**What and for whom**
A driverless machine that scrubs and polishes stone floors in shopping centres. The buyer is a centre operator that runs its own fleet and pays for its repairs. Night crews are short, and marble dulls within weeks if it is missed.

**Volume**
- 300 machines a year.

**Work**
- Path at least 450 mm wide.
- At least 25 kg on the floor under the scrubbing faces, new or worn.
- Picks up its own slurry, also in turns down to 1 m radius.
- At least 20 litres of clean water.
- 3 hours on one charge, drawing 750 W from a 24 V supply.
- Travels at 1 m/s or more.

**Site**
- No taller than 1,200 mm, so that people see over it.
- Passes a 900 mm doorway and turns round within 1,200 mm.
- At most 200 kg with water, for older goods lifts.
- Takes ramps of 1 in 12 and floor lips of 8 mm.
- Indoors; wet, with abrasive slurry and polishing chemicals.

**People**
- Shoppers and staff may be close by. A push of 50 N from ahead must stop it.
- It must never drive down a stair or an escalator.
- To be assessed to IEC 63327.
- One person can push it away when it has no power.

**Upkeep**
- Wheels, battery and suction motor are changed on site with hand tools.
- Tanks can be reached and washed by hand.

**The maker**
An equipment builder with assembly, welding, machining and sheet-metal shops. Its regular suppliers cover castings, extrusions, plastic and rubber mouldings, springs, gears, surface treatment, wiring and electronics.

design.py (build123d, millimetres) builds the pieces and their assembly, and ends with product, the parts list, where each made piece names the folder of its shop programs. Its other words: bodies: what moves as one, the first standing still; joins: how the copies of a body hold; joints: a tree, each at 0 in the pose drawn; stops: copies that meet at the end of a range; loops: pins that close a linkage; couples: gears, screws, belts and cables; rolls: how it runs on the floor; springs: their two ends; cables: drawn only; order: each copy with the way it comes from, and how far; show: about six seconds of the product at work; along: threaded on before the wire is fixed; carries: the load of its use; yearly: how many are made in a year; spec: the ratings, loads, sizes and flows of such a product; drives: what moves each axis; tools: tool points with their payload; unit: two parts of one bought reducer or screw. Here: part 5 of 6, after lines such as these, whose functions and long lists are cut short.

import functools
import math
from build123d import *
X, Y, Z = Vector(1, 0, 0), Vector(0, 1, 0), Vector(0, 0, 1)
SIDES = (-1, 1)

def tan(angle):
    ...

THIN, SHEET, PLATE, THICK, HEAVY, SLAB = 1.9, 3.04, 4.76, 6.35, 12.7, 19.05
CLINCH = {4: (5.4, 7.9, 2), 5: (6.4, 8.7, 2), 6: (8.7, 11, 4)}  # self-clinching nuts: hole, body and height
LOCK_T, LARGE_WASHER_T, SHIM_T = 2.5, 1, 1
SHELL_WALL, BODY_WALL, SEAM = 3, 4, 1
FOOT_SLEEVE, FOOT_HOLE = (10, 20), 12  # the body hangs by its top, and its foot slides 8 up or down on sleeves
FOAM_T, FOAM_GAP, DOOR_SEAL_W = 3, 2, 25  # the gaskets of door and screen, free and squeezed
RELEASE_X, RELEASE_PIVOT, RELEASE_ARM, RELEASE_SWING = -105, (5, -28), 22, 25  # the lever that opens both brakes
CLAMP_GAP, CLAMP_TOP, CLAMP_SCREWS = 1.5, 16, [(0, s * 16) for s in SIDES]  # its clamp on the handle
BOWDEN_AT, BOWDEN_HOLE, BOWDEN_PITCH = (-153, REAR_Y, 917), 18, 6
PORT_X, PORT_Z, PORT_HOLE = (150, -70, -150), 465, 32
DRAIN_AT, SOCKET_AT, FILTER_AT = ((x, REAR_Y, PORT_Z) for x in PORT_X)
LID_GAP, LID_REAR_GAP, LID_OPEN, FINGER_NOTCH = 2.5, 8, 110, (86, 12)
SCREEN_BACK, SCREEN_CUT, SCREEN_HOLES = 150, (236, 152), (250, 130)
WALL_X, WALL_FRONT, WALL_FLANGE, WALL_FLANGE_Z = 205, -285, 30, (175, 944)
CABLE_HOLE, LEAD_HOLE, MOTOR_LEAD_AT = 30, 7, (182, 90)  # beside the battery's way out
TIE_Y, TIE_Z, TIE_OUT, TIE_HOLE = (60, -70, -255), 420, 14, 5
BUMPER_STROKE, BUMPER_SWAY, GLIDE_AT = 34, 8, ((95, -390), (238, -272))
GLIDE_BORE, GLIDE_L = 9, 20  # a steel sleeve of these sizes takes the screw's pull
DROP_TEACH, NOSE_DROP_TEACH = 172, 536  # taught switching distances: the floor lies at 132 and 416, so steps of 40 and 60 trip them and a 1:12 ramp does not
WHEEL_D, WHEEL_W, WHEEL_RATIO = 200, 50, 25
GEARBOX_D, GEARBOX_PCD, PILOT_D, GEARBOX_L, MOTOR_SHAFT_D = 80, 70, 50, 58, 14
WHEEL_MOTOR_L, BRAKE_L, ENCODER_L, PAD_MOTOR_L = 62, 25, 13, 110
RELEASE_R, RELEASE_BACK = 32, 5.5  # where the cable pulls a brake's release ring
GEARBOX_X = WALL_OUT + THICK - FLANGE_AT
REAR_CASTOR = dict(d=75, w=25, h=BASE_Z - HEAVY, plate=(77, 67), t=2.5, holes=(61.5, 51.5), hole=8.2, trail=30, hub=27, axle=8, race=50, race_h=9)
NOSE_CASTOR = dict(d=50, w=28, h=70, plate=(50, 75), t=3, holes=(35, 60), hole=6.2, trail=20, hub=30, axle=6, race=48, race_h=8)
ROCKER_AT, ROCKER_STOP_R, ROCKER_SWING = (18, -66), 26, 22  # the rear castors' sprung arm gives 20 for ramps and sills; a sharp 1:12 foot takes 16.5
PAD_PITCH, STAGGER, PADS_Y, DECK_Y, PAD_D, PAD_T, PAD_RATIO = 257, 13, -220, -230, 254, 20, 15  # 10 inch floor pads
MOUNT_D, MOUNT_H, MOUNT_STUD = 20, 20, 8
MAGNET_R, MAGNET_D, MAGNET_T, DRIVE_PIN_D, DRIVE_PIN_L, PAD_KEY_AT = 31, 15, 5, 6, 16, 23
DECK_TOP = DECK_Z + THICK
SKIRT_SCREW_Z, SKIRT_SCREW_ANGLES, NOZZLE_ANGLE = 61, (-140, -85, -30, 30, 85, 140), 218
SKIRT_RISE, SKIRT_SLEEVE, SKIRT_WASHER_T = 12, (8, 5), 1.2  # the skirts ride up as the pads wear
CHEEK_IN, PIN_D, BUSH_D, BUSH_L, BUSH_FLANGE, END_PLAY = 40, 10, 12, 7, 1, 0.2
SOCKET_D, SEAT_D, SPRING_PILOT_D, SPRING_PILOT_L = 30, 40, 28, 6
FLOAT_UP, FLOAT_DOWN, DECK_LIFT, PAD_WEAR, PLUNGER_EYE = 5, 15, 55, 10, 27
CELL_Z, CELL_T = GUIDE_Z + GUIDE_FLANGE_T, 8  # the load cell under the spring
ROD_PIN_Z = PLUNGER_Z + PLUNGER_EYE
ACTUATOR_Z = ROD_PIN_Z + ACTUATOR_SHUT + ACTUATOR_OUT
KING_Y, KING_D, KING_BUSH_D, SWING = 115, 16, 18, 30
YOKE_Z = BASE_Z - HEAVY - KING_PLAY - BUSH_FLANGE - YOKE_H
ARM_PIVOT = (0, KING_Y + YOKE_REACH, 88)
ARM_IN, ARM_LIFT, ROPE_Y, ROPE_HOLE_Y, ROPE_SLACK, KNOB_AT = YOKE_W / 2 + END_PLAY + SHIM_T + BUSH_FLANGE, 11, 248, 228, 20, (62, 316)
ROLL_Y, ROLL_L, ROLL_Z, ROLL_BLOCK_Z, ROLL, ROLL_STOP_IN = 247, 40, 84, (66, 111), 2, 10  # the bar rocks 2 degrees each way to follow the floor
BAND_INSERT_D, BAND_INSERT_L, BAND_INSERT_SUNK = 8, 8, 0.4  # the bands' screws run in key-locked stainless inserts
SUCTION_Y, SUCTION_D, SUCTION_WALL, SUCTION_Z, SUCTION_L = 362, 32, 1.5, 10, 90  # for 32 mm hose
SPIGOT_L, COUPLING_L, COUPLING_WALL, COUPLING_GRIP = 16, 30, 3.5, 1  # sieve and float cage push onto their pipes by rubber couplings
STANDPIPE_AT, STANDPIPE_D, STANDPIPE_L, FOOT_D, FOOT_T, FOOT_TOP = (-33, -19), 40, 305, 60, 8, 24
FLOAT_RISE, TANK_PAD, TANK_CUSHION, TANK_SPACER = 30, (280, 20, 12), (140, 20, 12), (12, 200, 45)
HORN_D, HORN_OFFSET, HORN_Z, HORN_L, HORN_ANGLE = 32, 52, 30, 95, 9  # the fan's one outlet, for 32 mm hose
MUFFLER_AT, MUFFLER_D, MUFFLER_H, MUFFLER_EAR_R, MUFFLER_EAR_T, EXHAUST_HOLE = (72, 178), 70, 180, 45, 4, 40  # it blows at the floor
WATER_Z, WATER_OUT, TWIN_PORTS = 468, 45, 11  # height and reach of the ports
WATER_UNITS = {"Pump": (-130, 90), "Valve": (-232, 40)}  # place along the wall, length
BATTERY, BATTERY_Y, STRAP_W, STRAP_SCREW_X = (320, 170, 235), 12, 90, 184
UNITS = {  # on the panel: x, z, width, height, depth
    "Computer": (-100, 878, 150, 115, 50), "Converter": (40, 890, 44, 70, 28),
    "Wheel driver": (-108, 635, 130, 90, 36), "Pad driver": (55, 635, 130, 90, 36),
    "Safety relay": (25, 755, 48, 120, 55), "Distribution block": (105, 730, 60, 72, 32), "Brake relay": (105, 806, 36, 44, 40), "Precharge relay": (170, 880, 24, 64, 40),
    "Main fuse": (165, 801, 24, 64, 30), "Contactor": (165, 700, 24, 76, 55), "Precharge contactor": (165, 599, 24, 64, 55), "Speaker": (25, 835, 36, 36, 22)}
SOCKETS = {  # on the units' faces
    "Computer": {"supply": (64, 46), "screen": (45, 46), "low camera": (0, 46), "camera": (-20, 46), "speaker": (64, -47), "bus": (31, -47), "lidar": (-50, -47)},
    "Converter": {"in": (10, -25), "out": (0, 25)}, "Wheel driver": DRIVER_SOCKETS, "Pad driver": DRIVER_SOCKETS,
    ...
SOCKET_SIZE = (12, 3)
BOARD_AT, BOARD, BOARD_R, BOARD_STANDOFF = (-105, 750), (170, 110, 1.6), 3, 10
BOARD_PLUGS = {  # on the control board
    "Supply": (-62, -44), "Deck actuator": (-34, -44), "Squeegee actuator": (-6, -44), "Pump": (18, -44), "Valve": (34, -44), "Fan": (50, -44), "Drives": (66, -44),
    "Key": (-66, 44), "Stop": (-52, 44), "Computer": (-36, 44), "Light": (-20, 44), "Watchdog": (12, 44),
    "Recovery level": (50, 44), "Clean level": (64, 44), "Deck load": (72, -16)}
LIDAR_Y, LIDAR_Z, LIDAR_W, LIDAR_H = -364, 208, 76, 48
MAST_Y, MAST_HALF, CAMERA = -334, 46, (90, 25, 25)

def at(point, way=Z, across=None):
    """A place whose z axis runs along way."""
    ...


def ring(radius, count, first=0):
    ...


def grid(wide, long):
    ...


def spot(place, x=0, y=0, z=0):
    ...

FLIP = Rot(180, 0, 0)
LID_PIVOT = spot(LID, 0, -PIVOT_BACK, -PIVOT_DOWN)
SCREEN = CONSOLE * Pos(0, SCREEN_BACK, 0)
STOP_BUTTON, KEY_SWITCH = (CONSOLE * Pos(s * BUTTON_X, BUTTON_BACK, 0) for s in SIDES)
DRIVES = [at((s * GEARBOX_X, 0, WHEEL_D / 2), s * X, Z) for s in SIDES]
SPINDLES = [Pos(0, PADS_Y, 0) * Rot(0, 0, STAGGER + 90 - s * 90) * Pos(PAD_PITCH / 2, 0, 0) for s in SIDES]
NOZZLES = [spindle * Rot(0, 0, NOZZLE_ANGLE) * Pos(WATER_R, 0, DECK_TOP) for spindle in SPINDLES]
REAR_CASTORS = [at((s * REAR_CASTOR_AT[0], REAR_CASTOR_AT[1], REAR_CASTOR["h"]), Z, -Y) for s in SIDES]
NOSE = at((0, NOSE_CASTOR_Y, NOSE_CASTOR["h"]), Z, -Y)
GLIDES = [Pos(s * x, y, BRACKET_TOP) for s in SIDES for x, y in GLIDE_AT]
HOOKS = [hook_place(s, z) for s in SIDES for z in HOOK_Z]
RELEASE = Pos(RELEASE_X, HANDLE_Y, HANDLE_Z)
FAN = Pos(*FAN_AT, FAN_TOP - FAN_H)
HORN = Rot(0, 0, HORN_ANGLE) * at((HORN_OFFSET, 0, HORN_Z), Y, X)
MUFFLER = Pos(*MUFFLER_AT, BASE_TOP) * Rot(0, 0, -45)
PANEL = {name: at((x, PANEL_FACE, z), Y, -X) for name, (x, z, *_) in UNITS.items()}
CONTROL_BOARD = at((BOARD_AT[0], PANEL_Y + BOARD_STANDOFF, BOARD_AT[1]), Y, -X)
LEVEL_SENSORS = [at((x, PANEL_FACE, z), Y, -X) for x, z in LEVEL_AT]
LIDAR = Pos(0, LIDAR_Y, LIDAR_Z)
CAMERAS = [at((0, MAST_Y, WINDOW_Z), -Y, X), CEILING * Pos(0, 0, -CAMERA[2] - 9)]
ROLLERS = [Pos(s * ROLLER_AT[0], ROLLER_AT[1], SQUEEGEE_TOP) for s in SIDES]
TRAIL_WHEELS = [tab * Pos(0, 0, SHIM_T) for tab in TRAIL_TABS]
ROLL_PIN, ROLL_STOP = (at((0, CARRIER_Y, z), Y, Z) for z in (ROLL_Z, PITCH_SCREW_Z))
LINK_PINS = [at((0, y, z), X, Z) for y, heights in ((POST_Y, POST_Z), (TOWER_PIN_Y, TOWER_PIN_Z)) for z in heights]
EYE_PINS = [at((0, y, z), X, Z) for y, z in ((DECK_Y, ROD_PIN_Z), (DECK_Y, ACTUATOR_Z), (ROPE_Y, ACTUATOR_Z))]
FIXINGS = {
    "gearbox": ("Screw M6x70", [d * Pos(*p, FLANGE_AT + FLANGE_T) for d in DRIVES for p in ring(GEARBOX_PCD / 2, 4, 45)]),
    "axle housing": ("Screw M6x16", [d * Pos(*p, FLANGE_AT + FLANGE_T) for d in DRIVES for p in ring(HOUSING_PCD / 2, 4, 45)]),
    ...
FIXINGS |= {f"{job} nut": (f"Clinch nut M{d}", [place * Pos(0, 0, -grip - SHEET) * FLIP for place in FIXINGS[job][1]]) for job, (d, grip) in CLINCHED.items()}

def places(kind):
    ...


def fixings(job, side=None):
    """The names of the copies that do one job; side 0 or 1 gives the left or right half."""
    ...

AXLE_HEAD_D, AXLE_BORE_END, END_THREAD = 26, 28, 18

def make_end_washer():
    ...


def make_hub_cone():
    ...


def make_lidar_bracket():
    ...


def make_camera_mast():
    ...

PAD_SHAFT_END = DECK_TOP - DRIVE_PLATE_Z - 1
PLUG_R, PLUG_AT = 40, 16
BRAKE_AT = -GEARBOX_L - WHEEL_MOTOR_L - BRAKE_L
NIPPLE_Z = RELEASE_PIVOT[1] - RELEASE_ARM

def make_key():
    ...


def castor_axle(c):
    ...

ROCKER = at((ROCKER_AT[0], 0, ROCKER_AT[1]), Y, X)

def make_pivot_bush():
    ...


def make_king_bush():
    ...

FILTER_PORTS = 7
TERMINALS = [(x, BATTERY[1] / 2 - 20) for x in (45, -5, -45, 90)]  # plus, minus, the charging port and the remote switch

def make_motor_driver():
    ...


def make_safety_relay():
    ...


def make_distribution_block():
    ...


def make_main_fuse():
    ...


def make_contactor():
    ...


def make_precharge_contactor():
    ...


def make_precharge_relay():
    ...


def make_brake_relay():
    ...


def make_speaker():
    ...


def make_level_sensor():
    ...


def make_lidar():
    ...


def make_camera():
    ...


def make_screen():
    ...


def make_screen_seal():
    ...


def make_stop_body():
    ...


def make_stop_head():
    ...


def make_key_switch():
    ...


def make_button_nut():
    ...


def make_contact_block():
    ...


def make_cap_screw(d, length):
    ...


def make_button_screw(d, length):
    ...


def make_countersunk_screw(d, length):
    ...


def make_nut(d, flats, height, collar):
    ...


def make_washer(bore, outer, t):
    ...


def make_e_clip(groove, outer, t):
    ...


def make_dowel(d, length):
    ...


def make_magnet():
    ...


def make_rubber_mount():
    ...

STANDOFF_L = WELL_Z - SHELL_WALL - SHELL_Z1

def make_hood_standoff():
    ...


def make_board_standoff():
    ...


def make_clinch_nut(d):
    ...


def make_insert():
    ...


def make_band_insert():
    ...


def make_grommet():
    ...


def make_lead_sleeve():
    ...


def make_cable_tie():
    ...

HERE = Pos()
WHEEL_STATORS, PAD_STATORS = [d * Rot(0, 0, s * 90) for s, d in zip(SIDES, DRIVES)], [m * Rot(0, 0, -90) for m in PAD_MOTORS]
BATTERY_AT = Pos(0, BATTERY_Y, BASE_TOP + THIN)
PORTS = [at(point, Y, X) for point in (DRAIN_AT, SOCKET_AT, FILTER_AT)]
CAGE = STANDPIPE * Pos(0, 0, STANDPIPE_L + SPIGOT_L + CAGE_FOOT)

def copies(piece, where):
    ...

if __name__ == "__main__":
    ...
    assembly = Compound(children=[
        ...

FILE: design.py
        *copies(make_motor_driver(), [PANEL["Wheel driver"], PANEL["Pad driver"]]),  # Motor driver
        PANEL["Safety relay"] * make_safety_relay(),  # Safety relay-1
        PANEL["Distribution block"] * make_distribution_block(),  # Distribution block-1
        PANEL["Main fuse"] * make_main_fuse(),  # Main fuse-1
        PANEL["Contactor"] * make_contactor(),  # Contactor-1
        PANEL["Precharge contactor"] * make_precharge_contactor(),  # Precharge contactor-1
        PANEL["Precharge relay"] * make_precharge_relay(),  # Precharge relay-1
        PANEL["Brake relay"] * make_brake_relay(),  # Brake relay-1
        PANEL["Speaker"] * make_speaker(),  # Speaker-1
        *copies(make_level_sensor(), LEVEL_SENSORS),  # Level sensor
        HERE * make_lidar_bracket(),  # Lidar bracket-1
        LIDAR * make_lidar(),  # Lidar-1
        HERE * make_camera_mast(),  # Camera mast-1
        *copies(make_camera(), CAMERAS),  # Camera
        SCREEN * Pos(0, 0, FOAM_GAP) * make_screen(),  # Screen-1
        SCREEN * Pos(0, 0, FOAM_GAP) * make_screen_seal(),  # Screen seal-1
        STOP_BUTTON * make_stop_body(),  # Stop button-1
        STOP_BUTTON * make_stop_head(),  # Stop head-1
        STOP_BUTTON * Pos(0, 0, -SHELL_WALL) * make_button_nut(),  # Stop nut-1
        STOP_BUTTON * make_contact_block(),  # Stop contacts-1
        KEY_SWITCH * make_key_switch(),  # Key switch-1
        KEY_SWITCH * Pos(0, 0, -SHELL_WALL) * make_button_nut(),  # Key nut-1
        KEY_SWITCH * make_contact_block(),  # Key contacts-1
        *copies(make_cap_screw(3, 6), places("Screw M3x6")),  # Screw M3x6
        *copies(make_cap_screw(3, 14), places("Screw M3x14")),  # Screw M3x14
        *copies(make_cap_screw(6, 12), places("Screw M6x12")),  # Screw M6x12
        *copies(make_cap_screw(6, 16), places("Screw M6x16")),  # Screw M6x16
        *copies(make_cap_screw(6, 50), places("Screw M6x50")),  # Screw M6x50
        *copies(make_cap_screw(6, 70), places("Screw M6x70")),  # Screw M6x70
        *copies(make_button_screw(4, 8), places("Button screw M4x8")),  # Button screw M4x8
        *copies(make_button_screw(4, 10), places("Button screw M4x10")),  # Button screw M4x10
        *copies(make_button_screw(4, 12), places("Button screw M4x12")),  # Button screw M4x12
        *copies(make_button_screw(4, 16), places("Button screw M4x16")),  # Button screw M4x16
        *copies(make_button_screw(5, 10), places("Button screw M5x10")),  # Button screw M5x10
        *copies(make_button_screw(5, 12), places("Button screw M5x12")),  # Button screw M5x12
        *copies(make_button_screw(5, 16), places("Button screw M5x16")),  # Button screw M5x16
        *copies(make_button_screw(5, 30), places("Button screw M5x30")),  # Button screw M5x30
        *copies(make_button_screw(6, 10), places("Button screw M6x10")),  # Button screw M6x10
        *copies(make_button_screw(6, 25), places("Button screw M6x25")),  # Button screw M6x25
        *copies(make_button_screw(8, 12), places("Button screw M8x12")),  # Button screw M8x12
        *copies(make_button_screw(8, 20), places("Button screw M8x20")),  # Button screw M8x20
        *copies(make_countersunk_screw(6, 16), places("Countersunk screw M6x16")),  # Countersunk screw M6x16
        *copies(make_countersunk_screw(8, 20), places("Countersunk screw M8x20")),  # Countersunk screw M8x20
        *copies(make_nut(4, 7, 3.2, (6.4, 3.2, 5)), places("Lock nut M4")),  # Lock nut M4
        *copies(make_nut(6, 10, 6, (14.2, 0, 1.1)), places("Flange nut M6")),  # Flange nut M6
        *copies(make_nut(8, 14, 6.5, (10.4, -0.9, 0)), places("Weld nut M8")),  # Weld nut M8
        *copies(make_washer(8.7, 13.5, LOCK_T), places("Lock washer")),  # Lock washer
        *copies(make_washer(5.3, 15, LARGE_WASHER_T), places("Large washer")),  # Large washer
        *copies(make_end_washer(), places("End washer")),  # End washer
        *copies(make_hub_cone(), places("Hub cone")),  # Hub cone
        *copies(make_washer(4.3, *SKIRT_SLEEVE), places("Skirt sleeve")),  # Skirt sleeve
        *copies(make_washer(4.3, 16, SKIRT_WASHER_T), places("Skirt washer")),  # Skirt washer
        *copies(make_washer(5.3, *FOOT_SLEEVE), places("Foot sleeve")),  # Foot sleeve
        *copies(make_washer(6.3, GLIDE_BORE - 0.1, GLIDE_L), places("Glide sleeve")),  # Glide sleeve
        *copies(make_washer(PIN_D, 16, SHIM_T), places("Pivot shim")),  # Pivot shim
        *copies(make_washer(6.1, 12, SHIM_T), places("Trail shim")),  # Trail shim
        *copies(make_washer(4.3, 9, 0.8), places("Washer M4")),  # Washer M4
        *copies(make_washer(6.4, 12, 1.6), places("Washer M6")),  # Washer M6
        *copies(make_washer(8.4, 16, 1.6), places("Washer M8")),  # Washer M8
        *copies(make_washer(8.4, 16, 0.5), places("Wave washer")),  # Wave washer
        *copies(make_e_clip(8, 16, 1), places("Pivot clip")),  # Pivot clip
        *copies(make_e_clip(5, 11, 0.7), places("Eye clip")),  # Eye clip
        *copies(make_pivot_bush(), places("Pivot bush")),  # Pivot bush
        *copies(make_king_bush(), places("King bush")),  # King bush
        *copies(make_key(), places("Key")),  # Key
        *copies(make_dowel(DRIVE_PIN_D, DRIVE_PIN_L), places("Drive pin")),  # Drive pin
        *copies(make_magnet(), places("Magnet")),  # Magnet
        *copies(make_rubber_mount(), places("Rubber mount")),  # Rubber mount
        *copies(make_hood_standoff(), places("Hood standoff")),  # Hood standoff
        *copies(make_board_standoff(), places("Board standoff")),  # Board standoff
        *copies(make_clinch_nut(4), places("Clinch nut M4")),  # Clinch nut M4
        *copies(make_clinch_nut(5), places("Clinch nut M5")),  # Clinch nut M5
        *copies(make_clinch_nut(6), places("Clinch nut M6")),  # Clinch nut M6
        *copies(make_insert(), places("Insert M5")),  # Insert M5
        *copies(make_band_insert(), places("Band insert")),  # Band insert
        *copies(make_grommet(), places("Grommet")),  # Grommet
        *copies(make_lead_sleeve(), places("Lead sleeve")),  # Lead sleeve
        *copies(make_cable_tie(), places("Cable tie")),  # Cable tie
    ])


# The parts list

def made(material, finish, *kinds):
    return {name: {"folder": name.lower().replace(" ", "_"), "material": material, "finish": finish} for name in kinds}


def bought(what, material, finish, grams, *threads, **more):
    return {"bought": what, "material": material, "finish": finish, "grams": grams, "threads": list(threads), **more}


def thread(d, start, end, place=HERE, male=False, pitch=None):
    return {"male": male, "d": d, "pitch": pitch or {3: 0.5, 4: 0.7, 5: 0.8, 6: 1, 8: 1.25}[d], "from": xyz(spot(place, 0, 0, start)), "to": xyz(spot(place, 0, 0, end))}


def xyz(v):
    return [round(c, 4) + 0 for c in Vector(v)]


STEEL, STAINLESS, ALUMINIUM, SHEET_ALUMINIUM = "mild steel S235", "stainless steel 304", "aluminium 6061-T6", "aluminium 5052-H32"
BLACK, GREY, DARK = "#15161a paint", "#595c64", "#2b2e38"
WHEEL_DRIVE = "brushless planetary gear motor 24 V 200 W, 25:1, with plug socket, Hall sensors, encoder and a 1 N m spring brake with cable hand release"
RELEASE_UNIT = "twin-cable brake lever for a 22 mm bar, self-returning"
PAD_DRIVE = "brushless planetary gear motor 24 V 250 W, 15:1, with Hall sensors and sealed output"
ACTUATOR = "linear actuator 24 V 1000 N, stroke 75, self-locking, with potentiometer and end switches"
DRIVE_WHEEL, FLOOR_PAD = "polyurethane drive wheel 200 x 50, keyed bore 20", "floor pad 254 with self-adhesive hook sheet"
BIG_CASTOR, SMALL_CASTOR = "spring-loaded swivel castor 75 x 25, travel 20, preload 150 N, on a 77 x 67 plate, for 75 kg", "low heavy-duty swivel castor 50 x 28 with polyurethane tread, on a 75 x 50 plate, for 120 kg"
STOP_UNIT, KEY_UNIT = "latching emergency stop for a 22 mm hole, two NC contacts, IP65", "key switch for a 22 mm hole, off, on and sprung reset, three NO contacts, IP65"
FLOAT_UNIT = "float shut-off in a cage with a demister screen and a 40 mm spigot"
FLANGE_THREADS = [thread(6, 0, -12, Pos(*p)) for p in ring(GEARBOX_PCD / 2, 4, 45)]
SHOULDER_THREAD, BUTTON_THREAD = thread(6, -2.6, -11, male=True), thread(22, -0.5, -13, male=True, pitch=1.5)

PORT_THREAD, BUTTON_NUT_THREAD = thread(PORT_HOLE - 0.2, -0.5, -16, male=True, pitch=1.5), thread(22, 0, -6, pitch=1.5)

PIECES = {
    **made(STEEL, BLACK, "Left wall", "Right wall", "Shelf", "Tank rail", "Wheel cheek", "Castor pad", "Nose pad", "King plate", "Link post", "Hanger", "Shell lug", "Flank rib", "Top plate", "Bumper strip", "Bumper bracket", "Spring fin", "Lidar bracket", "Tower", "Tower foot"),
    **made("structural steel S355", BLACK, "Base plate", "Nose beam", "Nose column"),
    **made(STEEL, "zinc steel", "Actuator steady", "Link", "End washer", "Fan cradle", "Battery tray", "Battery strap", "Battery stop", "Switch plate"),
    **made("structural steel S355", "zinc steel", "Squeegee arm", "Bar carrier"),  # the sheet is S355MC to EN 10149-2, the cold-forming grade that takes their bends
    **made("stainless steel 430", STAINLESS, "Drive plate"),  # a magnetic grade
    **made(STAINLESS, STAINLESS, "Left lid bracket", "Right lid bracket", "Spring", "Bumper spring"),
    **made(STAINLESS, "#45484f paint", "Squeegee plate", "Suction tube", "Rear band", "Front band"),
    **made("stainless steel 303", STAINLESS, "Link pin", "Arm pin", "King pin", "Roll pin", "Plunger", "Axle spacer", "Hub cone"),
    **made("steel C45", "blackened steel", "Axle"),
    **made("free-cutting steel 11SMnPb30", "zinc steel", "Eye pin"),
    **made(ALUMINIUM, "anodised aluminium", "Axle housing", "Hub", "Yoke", "Roll block", "Squeegee bar"),
    **made(SHEET_ALUMINIUM, BLACK, "Deck plate", "Guard"),
    **made(SHEET_ALUMINIUM, SHEET_ALUMINIUM, "Panel", "Panel shim", "Camera mast"),
    **made(SHEET_ALUMINIUM, GREY + " paint", "Rear door", "Arch cover"),
    **made("ABS", "#f4f4f6 paint", "Front shell"),
    **made("ABS", DARK + " plastic", "Trim", "Low rib", "Top rib", "Hood rib", "Pad holder"),
    **made("ABS", "#0e0e12 plastic", "Apron"),
    **made("ABS", GREY + " plastic", "Hood", "Lid", "Lid ear", "Battery hatch"),
    **made("HDPE", GREY + " plastic", "Rear body"),
    **made("HDPE", "#e8e6dc plastic", "Clean tank", "Recovery tank", "Standpipe foot", "Standpipe", "Inlet pipe", "Down pipe", "Drain pipe", "Outlet", "Flank hook"),
    **made("PP", "#1d1f24 plastic", "Tank cover", "Vented cover"),
    **made("acetal (POM)", "#6c7078 plastic", "Spring guide", "Roller", "Trail wheel", "Bumper glide", "Glide washer"),
    **made("acrylic", "#0c0c10 clear", "Upper pane", "Lower pane"),
    **made("acrylic", "#5a86e8 plastic", "Light strip"),
    **made("rubber EPDM", DARK + " rubber", "Skirt"),
    **made("foam", DARK + " rubber", "Bumper facing", "Cover gasket"),
    **made("rubber NR", "#8e1424 rubber", "Rear blade", "Front blade"),
    **made("FR4", "green plastic", "Control board"),
    "Wheel gearbox": bought(WHEEL_DRIVE, "steel", "blackened steel", 1050, *FLANGE_THREADS),
    "Wheel output": bought(WHEEL_DRIVE, "steel", "steel", 650),
    "Wheel stator": bought(WHEEL_DRIVE, "aluminium", BLACK, 950),
    "Wheel rotor": bought(WHEEL_DRIVE, "steel", "steel", 420),
    "Brake": bought(WHEEL_DRIVE, "steel", "zinc steel", 480),
    "Release ring": bought(WHEEL_DRIVE, "steel", "zinc steel", 30),
    "Release clamp": bought(RELEASE_UNIT, "aluminium", BLACK, 55, *(thread(5, -CLAMP_GAP / 2, -17, Pos(*p)) for p in CLAMP_SCREWS)),
    "Release cap": bought("clamp cap of a brake lever, for a 22 mm bar", "aluminium", BLACK, 20),
    "Release lever": bought(RELEASE_UNIT, "aluminium", "red paint", 50),
    "Encoder": bought(WHEEL_DRIVE, "PA6", "black plastic", 40),
    "Pad gearbox": bought(PAD_DRIVE, "steel", "blackened steel", 1050, *FLANGE_THREADS),
    "Pad output": bought(PAD_DRIVE, "steel", "steel", 700, thread(8, PAD_SHAFT_END, PAD_SHAFT_END - END_THREAD)),
    "Pad stator": bought(PAD_DRIVE, "aluminium", BLACK, 1550),
    "Pad rotor": bought(PAD_DRIVE, "steel", "steel", 750),
    "Actuator case": bought(ACTUATOR, "aluminium", "aluminium", 780),
    "Actuator rod": bought(ACTUATOR, "stainless steel", STAINLESS, 140),
    "Wheel centre": bought(DRIVE_WHEEL, "aluminium", DARK + " paint", 1000),
    "Tyre": bought(DRIVE_WHEEL, "polyurethane", "#1b1d2b rubber", 530),
    "Rear castor plate": bought(BIG_CASTOR, "zinc steel", "zinc steel", 153),
    "Rear castor fork": bought(BIG_CASTOR, "zinc steel", "zinc steel", 140),
    "Rear castor arm": bought(BIG_CASTOR, "zinc steel", "zinc steel", 210),
    "Rear castor wheel": bought(BIG_CASTOR, "polyurethane", "dark grey plastic", 87),
    "Nose castor plate": bought(SMALL_CASTOR, "zinc steel", "zinc steel", 130),
    "Nose castor fork": bought(SMALL_CASTOR, "zinc steel", "zinc steel", 110),
    "Nose castor wheel": bought(SMALL_CASTOR, "polyurethane", "dark grey plastic", 60),
    "Hook sheet": bought(FLOOR_PAD, "PA6", "black plastic", 35),
    "Pad": bought(FLOOR_PAD, "felt", "#6b5a4e felt", 90),
    "Nozzle": bought("drip nozzle M6 with a 1 mm jet and a 0.2 bar check valve, 8 mm barb", "brass", "brass", 9, thread(6, 0, -THICK, male=True)),
    "Vacuum motor": bought("brushless tangential bypass vacuum motor 24 V 300 W, 145 mm, 32 mm outlet, with its own driver and speed input", "aluminium", "aluminium", 1900),
    "Muffler": bought("flanged exhaust muffler 70 x 180 for 32 mm hose, foam lined", "PP", "black plastic", 160),
    "Fan gasket": bought("self-adhesive vacuum motor gasket 80 x 44 x 9, EPDM foam", "foam", "black rubber", 6),
    "Filter": bought("bulkhead water filter M32 with shut-off and screw-on bowl, 8 mm barbs", "PP", "grey plastic", 90, PORT_THREAD),
    "Pump": bought("diaphragm pump 24 V 15 W, 1.5 l/min, 8 mm barbs", "PP", "black plastic", 420),
    "Valve": bought("solenoid water valve 24 V 5 W, normally shut, two outlets, 8 mm barbs", "PP", "white plastic", 120),
    "Sieve": bought("mesh strainer basket 70 x 120 with a 32 mm side spigot", STAINLESS, STAINLESS, 90),
    "Float cage": bought(FLOAT_UNIT, "HDPE", "white plastic", 30),
    "Float": bought(FLOAT_UNIT, "HDPE", "orange plastic", 12),
    "Tank pad": bought("self-adhesive foam strip 20 x 12, 280 long", "foam", "black rubber", 8),
    "Tank cushion": bought("self-adhesive foam strip 20 x 12, 140 long", "foam", "black rubber", 4),
    "Tank spacer": bought("self-adhesive foam strip 12 x 45, 200 long", "foam", "black rubber", 12),
    "Wash seal": bought("edge trim with sealing lip for 3 mm sheet, EPDM, 682 long", "rubber", "black rubber", 22),
    "Door seal": bought("self-adhesive foam strip 25 x 3, closed-cell EPDM, 1510 long", "foam", "black rubber", 14),
    "Screen seal": bought("panel gasket of a 10.1 inch touch screen, 266 x 182 x 3, closed-cell EPDM", "foam", "black rubber", 5),
    "Louvre": bought("louvred enclosure vent 150 x 150 with drained splash baffle and face seal, IP44", "ABS", "grey plastic", 125),
    "Drain bend": bought("moulded EPDM elbow, 90 degrees, socket for 25 mm pipe, with a 25 mm hose joiner in its tail", "rubber EPDM", "black rubber", 24),
    "Drain clip": bought("worm-drive hose clip 20 to 32 x 9, stainless", STAINLESS, STAINLESS, 15),
    **{name: bought(f"EPDM coupling sleeve for {d} mm pipe, {COUPLING_L} long", "rubber EPDM", "black rubber", grams) for name, d, grams in (("Sieve coupling", SUCTION_D, 13), ("Float coupling", STANDPIPE_D, 16))},
    "Elbow": bought("butt-weld elbow 32, 90 degrees, PE", "HDPE", "#e8e6dc plastic", 13),
    "Pipe clip": bought("P-clip for a 32 mm pipe, M5, nylon", "PA6", "black plastic", 4),
    "Drain elbow": bought("swivelling bulkhead elbow M32, two 25 mm hose tails", "PP", "black plastic", 50, PORT_THREAD),
    "Dump cuff": bought("drain hose cuff for 25 mm hose, with screw cap", "PP", "black plastic", 30),
    "Cuff clip": bought("snap-in hose holder 34, nylon", "PA6", "black plastic", 5),
    "Well drain": bought("flush drain nipple for a 9 mm hole, 8 mm barb", "ABS", "grey plastic", 1),
    "Charge socket": bought("panel socket M32 with cap, 2 poles of 50 A and a pilot contact", "PA6", "black plastic", 60, PORT_THREAD),
    "Port nut": bought("lock nut M32 x 1.5, polyamide", "PA6", "black plastic", 5, thread(PORT_HOLE - 0.2, 0, -6, pitch=1.5)),
    "Battery": bought("lithium iron phosphate battery 24 V 100 Ah with protection circuit, thermistor, covered terminals, 40 A fuse in its charging port and remote switch input", "ABS", "#20242c plastic", 19000),
    "Computer": bought("fanless navigation computer 12 V 25 W, with CAN, Ethernet, USB, radio and inertial sensor", "aluminium", BLACK, 1100),
    "Converter": bought("DC converter 24 V to 12 V 8 A", "aluminium", "aluminium", 160),
    "Motor driver": bought("dual brushless motor driver 24 V 2 x 25 A, with CAN, brake outputs, encoder repeat output and two-channel safe torque off", "aluminium", "#27488c paint", 480),
    "Safety relay": bought("programmable safety controller 24 V, 20 inputs, 10 outputs, safe speed and direction from 2 encoders, response 10 ms", "PA6", "yellow plastic", 290),
    "Distribution block": bought("fused distribution block 24 V 100 A, switched and unswitched ways", "PA6", "grey plastic", 180),
    "Main fuse": bought("bolt-down fuse 80 A in its holder", "PA6", "black plastic", 60),
    "Contactor": bought("DC contactor 100 A with mirror contact, coil 24 V 4 W", "PA6", "black plastic", 330),
    "Precharge contactor": bought("DC contactor 100 A with mirror contact, coil 24 V 4 W", "PA6", "black plastic", 330),
    "Precharge relay": bought("force-guided relay 6 A in a case with a 22 ohm precharge resistor, coil 24 V 0.5 W", "PA6", "black plastic", 90),
    "Brake relay": bought("two-channel force-guided relay module 6 A, with varistors, opens in 10 ms, coils 24 V 1 W", "PA6", "yellow plastic", 80),
    "Speaker": bought("boxed speaker 8 ohm 3 W", "ABS", "black plastic", 35),
    "Level sensor": bought("capacitive level switch 24 V, face 30, flush mounting, range 15, taught to sense through the tank's wall", "PA6", "black plastic", 30),
    "Load cell": bought("sealed through-hole load cell 500 N, 40 x 28 x 8, supply 5 V, output 0.5 to 4.5 V", "stainless steel", STAINLESS, 35),
    "Lidar": bought("2D lidar 12 V 3 W, 270 degrees, 20 m", "PC", "#0d0e16 plastic", 320, *(thread(4, 0, -6, at((x, LIDAR_W / 2, LIDAR_H / 2 + z), Y)) for x, z in grid(50, 24))),
    "Camera": bought("stereo depth camera, USB 5 V 2 W", "aluminium", "#16161c plastic", 75, *(thread(3, 0, -4, p) for s in SIDES for p in (Pos(s * 22.5, 0, 0) * FLIP, at((s * 22.5, -CAMERA[1] / 2, CAMERA[2] / 2), -Y)))),
    "Bumper switch": bought("sealed V3 microswitch with roller lever and leads, 5 A", "PA6", "black plastic", 7),
    "Drop sensor": bought(f"time-of-flight drop sensor 24 V, range 600, output on while the floor is within its taught distance: {DROP_TEACH} at the sides, {NOSE_DROP_TEACH} in the nose", "ABS", "black plastic", 12, *(thread(4, 0, -7, Pos(0, s * 10)) for s in SIDES)),
    "Light tape": bought("self-adhesive RGB LED tape 24 V 5 W, 10 wide", "silicone", "white plastic", 25),
    "Screen": bought("panel touch screen 10.1 inch, 12 V 6 W, front IP65", "PC", "#0c0d12 plastic", 720, *(thread(4, 0, 6, Pos(*p)) for p in grid(*SCREEN_HOLES))),
    "Stop button": bought(STOP_UNIT, "PA6", "yellow plastic", 14, BUTTON_THREAD),
    "Stop head": bought(STOP_UNIT, "PA6", "red plastic", 14),
    "Stop nut": bought(STOP_UNIT, "PA6", "grey plastic", 4, BUTTON_NUT_THREAD),
    "Stop contacts": bought(STOP_UNIT, "PA6", "grey plastic", 28),
    "Key switch": bought(KEY_UNIT, "zinc", "chrome", 35, BUTTON_THREAD),
    "Key nut": bought(KEY_UNIT, "PA6", "grey plastic", 4, BUTTON_NUT_THREAD),
    "Key contacts": bought(KEY_UNIT, "PA6", "grey plastic", 20),
    "Handle": bought("bar handle 22 x 512, two feet for M6", "aluminium", GREY + " paint", 330),
    "Star knob": bought("star knob 40, M8x20 stainless stud, DIN 6336", "PA6", "black plastic", 30, thread(8, 0, -20, male=True)),
    "Lid pivot": bought("shoulder screw 8 x 12, M6, ISO 7379, A2 stainless", STAINLESS, STAINLESS, 12, SHOULDER_THREAD),
    "Trail axle": bought("shoulder screw 8 x 16, M6, ISO 7379, A2 stainless", STAINLESS, STAINLESS, 13, SHOULDER_THREAD),
    "Roller axle": bought("shoulder screw 8 x 40, M6, ISO 7379, A2 stainless", STAINLESS, STAINLESS, 23, SHOULDER_THREAD),
    "Rubber mount": bought("bonded rubber mount 20 x 20, 45 Shore A, M6 x 8 stud and tapped hole", "zinc steel", "black rubber", 18, thread(6, 0, -MOUNT_STUD, male=True), thread(6, MOUNT_H, MOUNT_H - MOUNT_STUD)),
    "Lid stop": bought("rubber stop buffer 20 x 25, M6 stud 12 mm", "rubber", "black rubber", 15, thread(6, 0, -12, male=True)),
    "Hood standoff": bought("male-female hexagon standoff M6 x 35 + 10, 10 across flats, brass", "brass", "brass", 25, thread(6, 0, -10, male=True), thread(6, STANDOFF_L, STANDOFF_L - 12)),
    "Circlip": bought("bore circlip DIN 472 42 x 1.75, groove 44.5 x 1.85", "spring steel", "blackened steel", 5.4, flexible=True),
    "Shaft seal": bought("rotary shaft seal 25 x 40 x 7, type A, nbr", "rubber NBR", "black rubber", 11.8),
    "Key": bought("parallel key DIN6885 A 6 x 6 x 25, steel C45", "steel C45", "steel", 6.7),
    "Pivot bush": bought("flanged plain bush 10 x 12 x 7, flange 18, plastic", "acetal (POM)", "grey plastic", 0.5),
    "King bush": bought("flanged plain bush 16 x 18 x 12, flange 24, plastic", "acetal (POM)", "grey plastic", 1.2),
    "Grommet": bought("rubber grommet for a 30 mm hole, 30 x 24, 6 mm panel", "rubber", "black rubber", 4),
    "Body grommet": bought("rubber grommet for an 18 mm hole, 18 x 12, 4 mm panel", "rubber", "black rubber", 1),
    "Lead sleeve": bought("rubber sleeve grommet for a 7 mm hole, bore 4.5", "rubber", "black rubber", 0.3),
    "Shelf edge guard": bought("rubber edge guard for 3 mm sheet, 455 long", "rubber", "black rubber", 7),
    "Wash edge guard": bought("rubber edge guard for 3 mm sheet, 682 long", "rubber", "black rubber", 11),
    "Top edge guard": bought("rubber edge guard for 3 mm sheet, 166 long", "rubber", "black rubber", 3),
    "Cable tie": bought("push-mount cable tie 4.8 x 200 for a 5 mm hole, nylon", "PA6", "black plastic", 1.5),
    "Stop pin": bought("hardened dowel pin 8 m6 x 24, steel, ISO 8734", "hardened steel, 60 HRC", "ground steel", 9.5),
    "Flange nut M6": bought("serrated flange nut M6, A2 stainless, DIN 6923", STAINLESS, STAINLESS, 3.8, thread(6, 0, 6)),
    "Weld nut M8": bought("hexagon weld nut M8, DIN 929, A2", STAINLESS, STAINLESS, 6, thread(8, -0.9, 6.5)),
    "Band insert": bought("key-locking threaded insert M5 in M8 x 8, stainless", "stainless steel 303", STAINLESS, 2, thread(BAND_INSERT_D, 0, -BAND_INSERT_L, male=True), thread(5, 0, -BAND_INSERT_L)),
    "Lock washer": bought("wedge lock washer pair M8, 8.7 x 13.5 x 2.5, stainless", STAINLESS, STAINLESS, 1.5),
    "Large washer": bought("large or penny washer ISO7093 M5, 15 x 1, zinc steel", "mild steel", "zinc steel", 1.2),
    "Skirt washer": bought("large or penny washer M4, 16 x 1.2", STAINLESS, STAINLESS, 1.7),
    "Skirt sleeve": bought("round spacer M4 x 5, bore 4.3, outside 8, nylon", "PA6", "white plastic", 0.2),
    "Foot sleeve": bought("aluminium round spacer M5 x 20, plain, outside 10", "aluminium", "aluminium", 3),
    "Glide sleeve": bought("compression limiter sleeve M6 x 20, bore 6.3, for a 9 mm hole, zinc steel", "mild steel", "zinc steel", 4.9),
    "Pivot shim": bought("shim ring 10 x 16 x 1, A2 stainless, DIN 988", STAINLESS, STAINLESS, 1),
    "Trail shim": bought("shim ring 6 x 12 x 1, A2 stainless, DIN 988", STAINLESS, STAINLESS, 0.7),
    **{name: {"bought": size} for name, size in {
        "Bearing inner ring": "BEARING 6004", "Bearing outer ring": "BEARING 6004", "Drive pin": "ISO2338 6x16", "Roll stop": "ISO2338 6x16", "Magnet": "MAGNET 15x5",
        "Washer M4": "ISO7089 M4", "Washer M8": "ISO7089 M8", "Wave washer": "DIN137 M8", "Eye clip": "DIN6799 5",
        "Board standoff": "STANDOFF M3x10", "Insert M5": "INSERT M5x8", **{f"Clinch nut M{d}": f"CLINCH M{d}" for d in CLINCH}}.items()},
    **{kind: {"bought": f"{standard} {kind.split()[-1]}"} for kind, _ in FIXINGS.values() for word, standard in (("Screw", "ISO4762"), ("Button", "ISO7380"), ("Countersunk", "ISO10642")) if kind.startswith(word)},
}
# What holds squeegee, deck and the covers that are rinsed is stainless
WET_SCREWS = ("Button screw M4x12", "Button screw M4x16", "Button screw M5x12", "Button screw M5x16", "Button screw M8x20", "Screw M6x16", "Countersunk screw M6x16")
PIECES |= {kind: {"bought": PIECES[kind]["bought"] + " A2", "material": STAINLESS, "finish": STAINLESS} for kind in WET_SCREWS}
PIECES |= {kind: {"bought": size, "material": material, "finish": STAINLESS}
           for kind, size, material in (("Lock nut M4", "ISO10511 M4", STAINLESS), ("Washer M6", "ISO7089 M6", STAINLESS), ("Pivot clip", "DIN6799 8", "stainless spring steel 301"))}


# Bodies, joins and joints

def each(number, *kinds):
    return [f"{kind}-{number}" for kind in kinds]


def both(*kinds):
    return each(1, *kinds) + each(2, *kinds)


def jobs(*which, side=None):
    return [name for job in which for name in fixings(job, side)]


def pair(k, *kinds):
    """The two copies on one side, of kinds that have four."""
    return each(2 * k + 1, *kinds) + each(2 * k + 2, *kinds)


def four(*kinds):
    return pair(0, *kinds) + pair(1, *kinds)


def joint(name, kind, on, moves, point, axis, **more):
    return {"name": name, "type": kind, "on": on, "moves": moves, "at": xyz(point), "axis": xyz(axis), **more}


def hinge(name, on, place, **more):
    """A body that turns about a place's z axis, on a joint of its own name."""
    return joint(name, "hinge", on, name, place.position, place.z_axis.direction, **more)


HANDS = list(enumerate(("left", "right")))
CASTORS = [("left", "Rear castor", 1, REAR_CASTORS[0], REAR_CASTOR), ("right", "Rear castor", 2, REAR_CASTORS[1], REAR_CASTOR), ("nose", "Nose castor", 1, NOSE, NOSE_CASTOR)]
LINK_CLIPS, LINK_SHIMS, EYE_CLIPS = fixings("link clip"), fixings("link shim"), fixings("eye clip")
BODIES = {
    "frame": ["Base plate-1"],
    **{f"{hand} wheel": each(k + 1, "Axle", "Wheel output", "Wheel centre", "Tyre") + pair(k, "Bearing inner ring", "Axle spacer") + jobs("wheel key", "wheel washer", "wheel lock", "wheel", side=k) for k, hand in HANDS},
    **{f"{hand} wheel rotor": each(k + 1, "Wheel rotor") for k, hand in HANDS},
    **{f"{hand} release": each(k + 1, "Release ring") for k, hand in HANDS}, "release lever": ["Release lever-1"],
    "bumper": each(1, "Bumper strip", "Bumper facing") + both("Bumper bracket") + pair(1, "Spring fin") + four("Bumper glide", "Glide washer") + jobs("glide sleeve", "bumper"),
    **{f"{hand} castor": each(n, f"{kind} fork") for hand, kind, n, *_ in CASTORS},
    **{f"{hand} castor arm": each(k + 1, "Rear castor arm") for k, hand in HANDS},
    **{f"{hand} castor wheel": each(n, f"{kind} wheel") for hand, kind, n, *_ in CASTORS},
    "lower link": ["Link-1", *fixings("link bush", 0)],
    "upper link": ["Link-2", *fixings("link bush", 1)],
    "deck": each(1, "Deck plate", "Tower", "Tower foot", "Spring guide", "Load cell", "Spring") + both("Guard", "Nozzle", "Pad gearbox", "Pad stator") + pair(1, "Link pin") + LINK_CLIPS[4:] + LINK_SHIMS[4:]
    + jobs("pad motor", "skirt sleeve", "skirt washer", "skirt", "skirt nut", "tower"),
    **{f"{hand} skirt": each(k + 1, "Skirt") for k, hand in HANDS},
    "plunger": each(1, "Plunger", "Eye pin") + EYE_CLIPS[:2] + jobs("plunger washer", "plunger lock", "plunger"),
    "deck actuator": ["Actuator case-1"], "deck rod": ["Actuator rod-1"], "squeegee rod": ["Actuator rod-2"],
    **{f"{hand} pad": each(k + 1, "Pad output", "Hub", "Drive plate", "Pad holder", "Hook sheet", "Pad") + jobs("pad key", "hub cone", "hub lock", "hub", "magnet", "drive pin", "disc mount", "holder", side=k) for k, hand in HANDS},
    **{f"{hand} pad rotor": each(k + 1, "Pad rotor") for k, hand in HANDS},
    "yoke": each(1, "Yoke", "Stop pin", "Arm pin") + jobs("king bush", "arm shim", "arm clip"),
    "squeegee arm": each(1, "Squeegee arm", "Roll block", "Roll stop") + jobs("arm bush", "roll bush", "pitch washer", "pitch"),
    "squeegee": each(1, "Bar carrier", "Roll pin", "Squeegee plate", "Suction tube", "Squeegee bar", "Rear blade", "Rear band", "Front blade", "Front band") + both("Star knob", "Roller axle", "Trail axle")
    + jobs("roll lock", "roll pin", "band insert", "rear band", "front band", "squeegee bar", "trail shim", "roller nut", "knob nut"),
    **{f"{hand} roller": each(k + 1, "Roller") for k, hand in HANDS},
    **{f"{hand} trail wheel": each(k + 1, "Trail wheel") for k, hand in HANDS},
    "lid": ["Lid-1", *both("Lid ear")],
    "stop head": ["Stop head-1"], "float": ["Float-1"],
}


def joined(how, host, *others):
    return [[other, host, how] for other in others]


NUT_HOSTS = {  # the sheet, and the jobs whose clinch nuts it carries, on one side or both
    **{f"{hand.title()} wall-1": [(job, k) for job in ("top plate", "door", "hatch", "handle", "hood standoff")] + [(("water unit", "cradle")[k], None)] for k, hand in HANDS},
    **{f"Arch cover-{k + 1}": [("arch cover", k)] for k, _ in HANDS},
    **{host: [(job, None) for job in which] for host, *which in (
        ("Shelf-1", "steady", "pipe clip"), ("Top plate-1", "body top", "stop standoff"), ("Camera mast-1", "mast"), ("Fan cradle-1", "fan mount"), ("Panel-1", "panel", "unit", "level sensor"))}}
FLANK_HOOKS, COVER_NAMES = [f"Flank hook-{k + 1}" for k in range(len(HOOKS))], (("Vented cover-1", "Cover gasket-1"), ("Tank cover-1", "Cover gasket-2"))
TOP_CUSHIONS, LIP_CUSHIONS, PANEL_CUSHIONS = ([f"Tank cushion-{k}", f"Tank cushion-{k + 3}"] for k in (1, 2, 3))
JOINS = [
    *joined("weld", "Base plate-1", *each(1, "Left wall", "Right wall", "Nose beam", "Nose column", "King plate", "Link post"), *both("Castor pad")), *joined("weld", "Nose column-1", "Nose pad-1"),
    *(j for k, side in enumerate(("Left wall-1", "Right wall-1")) for j in joined("weld", side, "Shelf-1", "Nose beam-1", *each(k + 1, "Wheel cheek", "Shell lug", "Flank rib"))),
    *joined("weld", "Shelf-1", *four("Hanger"), *both("Tank rail")), *joined("weld", "Base plate-1", *both("Spring fin")),
    *joined("weld", "Bumper strip-1", *both("Bumper bracket"), *pair(1, "Spring fin")), *joined("glue", "Bumper strip-1", "Bumper facing-1"),
    *joined("glue", "Front shell-1", *each(1, "Low rib", "Top rib", "Upper pane", "Lower pane")), *joined("glue", "Low rib-1", "Trim-1"),
    *joined("press", "Top rib-1", *fixings("rib insert")), *joined("press", "Low rib-1", *fixings("low insert")), *joined("press", "Hood rib-1", *fixings("hood insert")),  # melted in
    *joined("glue", "Hood-1", "Hood rib-1", "Well drain-1"), *joined("weld", "Rear body-1", *FLANK_HOOKS),
    *joined("clamp", "Handle-1", "Release clamp-1", "Release cap-1"), *joined("snap", "Cuff clip-1", "Dump cuff-1"), *joined("glue", "Rear door-1", "Door seal-1"), *joined("glue", "Screen-1", "Screen seal-1"),
    *joined("glue", "Light strip-1", "Light tape-1"), *joined("glue", "Lid-1", *both("Lid ear")),
    *(j for k, _ in HANDS for j in (
        *joined("press", f"Axle-{k + 1}", *pair(k, "Bearing inner ring"), *fixings("wheel key", k)), *joined("press", f"Axle housing-{k + 1}", f"Shaft seal-{k + 1}"),
        *joined("press", f"Pad output-{k + 1}", *fixings("pad key", k)), *joined("press", f"Hub-{k + 1}", *fixings("drive pin", k)), *joined("glue", f"Hub-{k + 1}", *fixings("magnet", k)),
        *joined("magnet", f"Drive plate-{k + 1}", *fixings("magnet", k)), *joined("glue", f"Pad holder-{k + 1}", f"Hook sheet-{k + 1}"), *joined("press", f"Link-{k + 1}", *fixings("link bush", k)))),
    *joined("weld", "Deck plate-1", *both("Guard")), *joined("press", "Deck plate-1", "Spring guide-1"), *joined("weld", "Tower foot-1", "Tower-1"),
    *joined("press", "Yoke-1", "Stop pin-1", *fixings("king bush")), *joined("press", "Squeegee arm-1", *fixings("arm bush")),
    *joined("press", "Roll block-1", "Roll stop-1", *fixings("roll bush")), *joined("weld", "Squeegee plate-1", "Suction tube-1", *fixings("knob nut")),
    *joined("weld", "Clean tank-1", "Outlet-1"), *joined("weld", "Recovery tank-1", "Standpipe foot-1", "Inlet pipe-1", "Drain pipe-1"),
    *joined("weld", "Elbow-1", "Inlet pipe-1", "Down pipe-1"), *joined("weld", "Standpipe-1", "Standpipe foot-1"), *joined("press", "Float coupling-1", "Standpipe-1", "Float cage-1"),
    *joined("press", "Sieve coupling-1", "Inlet pipe-1", "Sieve-1"), *joined("press", "Drain pipe-1", "Drain bend-1"), *joined("clamp", "Drain clip-1", "Drain bend-1"),
    *joined("rests", "Clean tank-1", "Cover gasket-1"), *joined("rests", "Recovery tank-1", "Cover gasket-2"),
    *joined("press", *COVER_NAMES[0]), *joined("press", *COVER_NAMES[1]),  # stretched on
    *joined("glue", "Left wall-1", "Tank pad-1"), *joined("glue", "Right wall-1", "Tank pad-2"), *joined("glue", "Vacuum motor-1", "Fan gasket-1"),
    *joined("glue", "Top plate-1", *TOP_CUSHIONS), *joined("glue", "Shelf-1", "Tank spacer-1", *LIP_CUSHIONS), *joined("glue", "Panel-1", *PANEL_CUSHIONS), *joined("press", "Base plate-1", *fixings("lead sleeve")),
    *(j for k, hand in HANDS for j in joined("snap", f"{hand.title()} wall-1", *fixings("tie", k))),
    *(j for host, nuts in NUT_HOSTS.items() for j in joined("press", host, *(name for job, side in nuts for name in fixings(f"{job} nut", side)))),  # clinched
    *joined("press", "Panel-1", *fixings("board standoff")),  # clinched
]

ROPE_LIFT = ROPE_SLACK + round(math.radians(ARM_LIFT) * (ROPE_HOLE_Y - ARM_PIVOT[1]))
RELEASE_RATIO = round(RELEASE_ARM / RELEASE_R, 2)
JOINTS = [
    *(joint(f"{hand} {part}", "hinge", "frame", f"{hand} {part}", DRIVES[k].position, X) for k, hand in HANDS for part in ("wheel", "wheel rotor")),
    joint("release lever", "hinge", "frame", "release lever", spot(RELEASE, RELEASE_PIVOT[0], 0, RELEASE_PIVOT[1]), -Y, range=[0, RELEASE_SWING], holds_by="hand"),  # the brakes close again when it is let go
    *(hinge(f"{hand} release", "frame", WHEEL_STATORS[k] * Pos(0, 0, BRAKE_AT), range=[0, RELEASE_SWING * RELEASE_RATIO]) for k, hand in HANDS),
    joint("bumper", "slide", "frame", "bumper", GLIDES[0].position, Y, range=[0, BUMPER_STROKE]),
    *(hinge(f"{hand} castor", "frame", place) for hand, _, _, place, _ in CASTORS),
    *(hinge(f"{hand} castor arm", f"{hand} castor", REAR_CASTORS[k] * ROCKER, range=[0, ROCKER_SWING], holds_by=each(k + 1, "Rear castor arm", "Rear castor fork")) for k, hand in HANDS),  # by the castor's own spring
    *(hinge(f"{hand} castor wheel", f"{hand} castor" + " arm" * (sizes is REAR_CASTOR), place * castor_axle(sizes)) for hand, _, _, place, sizes in CASTORS),
    hinge("deck actuator", "frame", EYE_PINS[1]),
    joint("deck lift", "slide", "deck actuator", "deck rod", EYE_PINS[0].position, Z, range=[-PAD_WEAR, DECK_LIFT]),
    hinge("lower link", "frame", LINK_PINS[0]), hinge("upper link", "frame", LINK_PINS[1]), hinge("deck", "lower link", LINK_PINS[2]),
    joint("deck float", "slide", "deck", "plunger", EYE_PINS[0].position, -Z, range=[-FLOAT_UP, FLOAT_DOWN]),
    *(hinge(f"{hand} {part}", "deck", SPINDLES[k] * Pos(0, 0, DECK_TOP)) for k, hand in HANDS for part in ("pad", "pad rotor")),
    *(joint(f"{hand} skirt", "slide", "deck", f"{hand} skirt", spot(SPINDLES[k], 0, 0, SKIRT_SCREW_Z), Z, range=[0, SKIRT_RISE], holds_by="load") for k, hand in HANDS),  # the floor lifts them
    joint("squeegee swing", "hinge", "frame", "yoke", (0, KING_Y, YOKE_Z), Z, range=[-SWING, SWING]),
    joint("squeegee lift", "slide", "frame", "squeegee rod", (0, ROPE_Y, ROD_PIN_Z), Z, range=[0, ROPE_LIFT]),
    joint("squeegee tilt", "hinge", "yoke", "squeegee arm", ARM_PIVOT, X),
    joint("squeegee roll", "hinge", "squeegee arm", "squeegee", ROLL_PIN.position, Y, range=[-ROLL, ROLL], holds_by="load", after={"squeegee lift": ROPE_LIFT}),  # the floor sets it; over a level one it rocks only when lifted
    *(hinge(f"{hand} roller", "squeegee", ROLLERS[k]) for k, hand in HANDS),
    *(hinge(f"{hand} trail wheel", "squeegee", TRAIL_WHEELS[k]) for k, hand in HANDS),
    joint("lid", "hinge", "frame", "lid", LID_PIVOT, -X, range=[0, LID_OPEN], holds_by="hand"),  # open, it leans past centre on its stops
    joint("float", "slide", "frame", "float", CAGE.position, Z, range=[0, FLOAT_RISE], holds_by="load"),
    joint("stop head", "slide", "frame", "stop head", spot(STOP_BUTTON, 0, 0, 39), -STOP_BUTTON.z_axis.direction, range=[0, 5], holds_by=["Stop head-1", "Stop button-1"]),
]



def lead(d, finish, *corners, on="frame", first=None, last=None):
    """A cable along corners on one body, bent at 3.4 diameters; its ends may lie on other bodies."""
    points, through = [Vector(c) for c in corners], []
    ways = [(b - a).normalized() for a, b in zip(points, points[1:])]
    stations = [(points[0], ways[0])]
    for c, a, b in zip(points[1:], ways, ways[1:]):
        run = 3.4 * d * tan(a.get_angle(b) / 2)
        stations += [(c - a * run, a), (c + b * run, b)]
    for point, way in stations:
        if not through or (point - Vector(through[-1][1])).length > 0.5:
            through.append([on if through else first or on, xyz(point), xyz(way)])
    return {"d": d, "finish": finish, "through": [*through, [last or on, xyz(points[-1]), xyz(ways[-1])]]}


def port_of(name, socket=None):
    """A socket of a unit on the panel, or a plug of the control board."""
    if socket is None:
        return spot(CONTROL_BOARD, *BOARD_PLUGS[name], BOARD[2])
    x, z = SOCKETS[name][socket]
    return spot(PANEL[name], -x, z, UNITS[name][4] - SOCKET_SIZE[1])


def out(port, y):
    return port, (port.X, y, port.Z)


def down(port, y, z):
    return *out(port, y), (port.X, y, z)


def into(port, y):
    return out(port, y)[::-1]


def onto(point, z):
    return (point.X, point.Y, z), point


def behind(button, y=0):
    return spot(button, 0, y, -85), spot(button, 0, y, -47)


def tied(s, lane, end, rise=0):
    """From the rear bay through a wall's ties, as far as end; a lane is a place in the bundle."""
    x, z = s * (WALL_X - TIE_OUT + LANES[lane][0]), TIE_Z + LANES[lane][1]
    return *[(x, TIE_Y[0] + 85, z + rise)] * bool(rise), (x, TIE_Y[0] + 45, z), (x, end, z)


def to_nose(s, lane, end, z, rise=0, ahead=30):
    """Through the ties, down the wall's front edge and out ahead of it."""
    *way, (x, y, top) = tied(s, lane, end, rise)
    return *way, (x, y, top), (x, y, z), (x, end - ahead, z)


def to_drive(s, lane, top, z):
    """Down beside the battery and through a grommet of the base plate."""
    x, y = s * (MOTOR_LEAD_AT[0] + LANES[lane][0]), MOTOR_LEAD_AT[1] + LANES[lane][1]
    return (x, y, top), (x, y, z)


def across(unit, socket, y, *to):
    """From a socket on the panel to another one, or to a plug of the board."""
    return *out(port_of(unit, socket), y), *into(port_of(*to), y)


def from_relay(socket, y, *corners):
    return *out(port_of("Safety relay", socket), y), *((x, y, z) for x, z in corners)


LANES = {"pad": (-4, -3), "top": (1, 6), "bumper": (6.5, 1), "drop": (4.5, -5.5), "motor": (2, 6), "bowden": (-7, -3), "brake": (0, -9)}
WIRE, RED, MOTOR, BUS, SAFETY, HOSE = "black rubber", "red rubber", "orange rubber", "violet rubber", "yellow rubber", "#c9d2d6 plastic"
PLUS, MINUS, CHARGE, REMOTE = (spot(BATTERY_AT, *p, BATTERY[2] + 10) for p in TERMINALS)
WHEEL_PLUGS = [spot(m, -PLUG_R, 0, PLUG_AT - GEARBOX_L - WHEEL_MOTOR_L) for m in WHEEL_STATORS]
PAD_PLUGS = [spot(m, -PLUG_R, 0, PLUG_AT - GEARBOX_L - PAD_MOTOR_L) for m in PAD_STATORS]
PIPE_X, LEAD_Z, LOW_CAMERA = WATER_OUT - WALL_X, ACTUATOR_Z - 30, spot(CAMERAS[1], CAMERA[0] / 2, 0, CAMERA[2] / 2)
# The suction hose is 495 long and hangs free in a bow, with bends of over three diameters; the squeegee's full swing to the left takes 480 of it. Body, place and way
SUCTION_BOW = [("frame", (33, 303, 382), (-3, 0.3, -1)), ("yoke", (-53, 319, 263), (0, 0.17, -1)), ("squeegee", (-26, 344, 183), (0.75, 0.5, -1))]
SPOUTS = [spot(nozzle, 0, 0, 22) for nozzle in NOZZLES]
FILTER_IN, FILTER_OUT = (spot(PORTS[2], 0, s * FILTER_PORTS, -36) for s in SIDES)

HORN_TIP, MUFFLER_TOP, CELL_LEAD = spot(FAN * HORN, 0, 0, HORN_L), spot(MUFFLER, 0, 0, MUFFLER_H + 25), Vector(-SEAT_D / 2, DECK_Y, CELL_Z + CELL_T / 2)


def barb_tip(name, end, x=0):
    y, long = WATER_UNITS[name]
    return PIPE_X + x, y + end * (long / 2 + 12), WATER_Z


def bowden(k, hand):
    """From the lever under the handle, in at the rear wall, and down beside a wheel motor's lead to its brake."""
    s, (x, _, z) = SIDES[k], BOWDEN_AT
    nipple, ring_end = spot(RELEASE, -2, -s * BOWDEN_PITCH / 2, NIPPLE_Z), spot(WHEEL_STATORS[k], 4, RELEASE_R, BRAKE_AT - RELEASE_BACK)
    x, lane = x + s * BOWDEN_PITCH / 2, -112 + s * BOWDEN_PITCH / 2
    return lead(5, WIRE, nipple, (x, nipple.Y, nipple.Z), (x, nipple.Y, z), (x, 322, z), (x, 322, 860), (lane, 322, 500), (lane, 322, 436), (s * 172, 322, 436), (s * 172, 280, 300),
                *to_drive(s, "bowden", 220, ring_end.Z), (ring_end.X, 60, ring_end.Z), ring_end, first="release lever", last=f"{hand} release")


def to_motor(k):
    plug, way = WHEEL_PLUGS[k], to_drive(SIDES[k], "motor", 300, WHEEL_D / 2)
    return *way, (plug.X, way[1][1], plug.Z), plug


def to_brake(s):
    x, z = s * (GEARBOX_X + BRAKE_AT + BRAKE_L / 2), WHEEL_D / 2 + 16
    return (s * 171, 200, 390), (s * 171, MOTOR_LEAD_AT[1] - 9, 330), *to_drive(s, "brake", 260, z), (x, MOTOR_LEAD_AT[1] - 15, z), (x, 32.5, z)


def hanging(cable, *points):
    """A cable that goes on in a free loop to another body."""
    return {**cable, "through": cable["through"] + [[body, xyz(point), xyz(way)] for body, point, way in points]}


# Rails. 24 V from the battery, which the key switches on, through the 80 A fuse. Its tap feeds the distribution block's live ways: safety relay, converter
# and the control board's logic (2 A). The ways behind two 100 A contactors in series feed both motor drivers (2 x 25 A each), the vacuum motor (13 A) and the board's outputs (10 A).
# The precharge relay lays 22 ohm across the second contactor for a second, once the first has closed; it is open at all other times.
# Battery leads are single cores of 16 mm2; each driver has a plus and a minus core of 10 mm2 behind a 50 A fuse; the charging lead is 2 x 6 mm2 behind the battery's 40 A fuse;
# the other leads carry their own return. 12 V 8 A from the converter feeds the computer, and through it lidar, cameras, screen and speaker. The control board makes its own 5 V and 3.3 V.
# Wheel driver: both wheel motors (17 A peak) with their Hall sensors and encoders, one plugged hybrid cable each. Its brake outputs reach the brakes, on leads of their own,
# only through the brake relay's two contacts in series. Pad driver: both pad motors (21 A peak).
# Control board: a bridge limited to 2.9 A and a potentiometer input for each actuator; switched outputs for pump, valve, light tape and the vacuum motor's speed input;
# two 24 V outputs to the safety relay (watchdog pulses, and a request to back away) and a 24 V input from it; inputs for key, load cell and level switches; CAN to computer and drivers.
# It drives the deck's actuator until the load cell under the spring reads 112 N, for 28 kg on the pads.
# Safety relay, 17 inputs: stop button (2), bumper switches (2), drop sensors (3), charger's pilot and watchdog, which are live while all is well, so that a broken lead stops the robot too;
# reset, the request to back away, and the feedback of both contactors, both relays and both drivers. It reads the wheels' speed and direction from the encoders' repeat output.
# Its 10 outputs: the two contactors, the precharge relay, two channels each for the brake relay and for each driver's safe torque off, and the signal to the board.
# Every stop opens the brake relay and takes the torque off both drivers, so the brakes close whatever the motors feed back and whatever the firmware does.
# Button, pilot and watchdog drop both contactors as well, and after a stop by the button it waits for the key to be turned to reset.
# After a stop by bumper or drop sensor the contactors stay in, and when the input is live again, the robot goes on. Reverse is locked, as nothing guards the tail:
# the safety relay ignores the request to back away, and stops the wheels if together they run backward. At a wall or a drop someone opens the brakes and pulls the robot back
# by its handle; wheels that are turned by hand during a stop make it wait for the key to be turned to reset.
# With no power the lever under the handle opens both brakes, and about 150 N push the robot on its lowered pads.
# The hoses' clips, plugs, the rope's thimbles and the ties in the rear bay are not drawn
CABLES = [
    lead(8, RED, *onto(PLUS, 445)[::-1], (PLUS.X, 228, 445), (PLUS.X, 228, 600), *into(port_of("Main fuse", "in"), 228)),
    lead(8, RED, *across("Main fuse", "out", 190, "Contactor", "in")),
    lead(8, RED, *across("Contactor", "out", 190, "Precharge contactor", "in")),
    lead(8, RED, *across("Precharge contactor", "out", 215, "Distribution block", "switched")),
    lead(7, RED, *across("Main fuse", "tap", 168, "Distribution block", "live")),
    lead(3, RED, *across("Contactor", "tap", 254, "Precharge relay", "in")),
    lead(3, RED, *across("Precharge relay", "out", 176, "Distribution block", "precharge")),
    lead(8, WIRE, *onto(MINUS, 465)[::-1], (MINUS.X, 150, 465), (36, 217, 465), (36, 217, 600), *into(port_of("Distribution block", "minus"), 217)),
    lead(10, WIRE, spot(PORTS[1], 0, 0, -36), (SOCKET_AT[0], 280, PORT_Z), (SOCKET_AT[0], 220, 440), (SOCKET_AT[0], 160, 440), *onto(CHARGE, 440)),
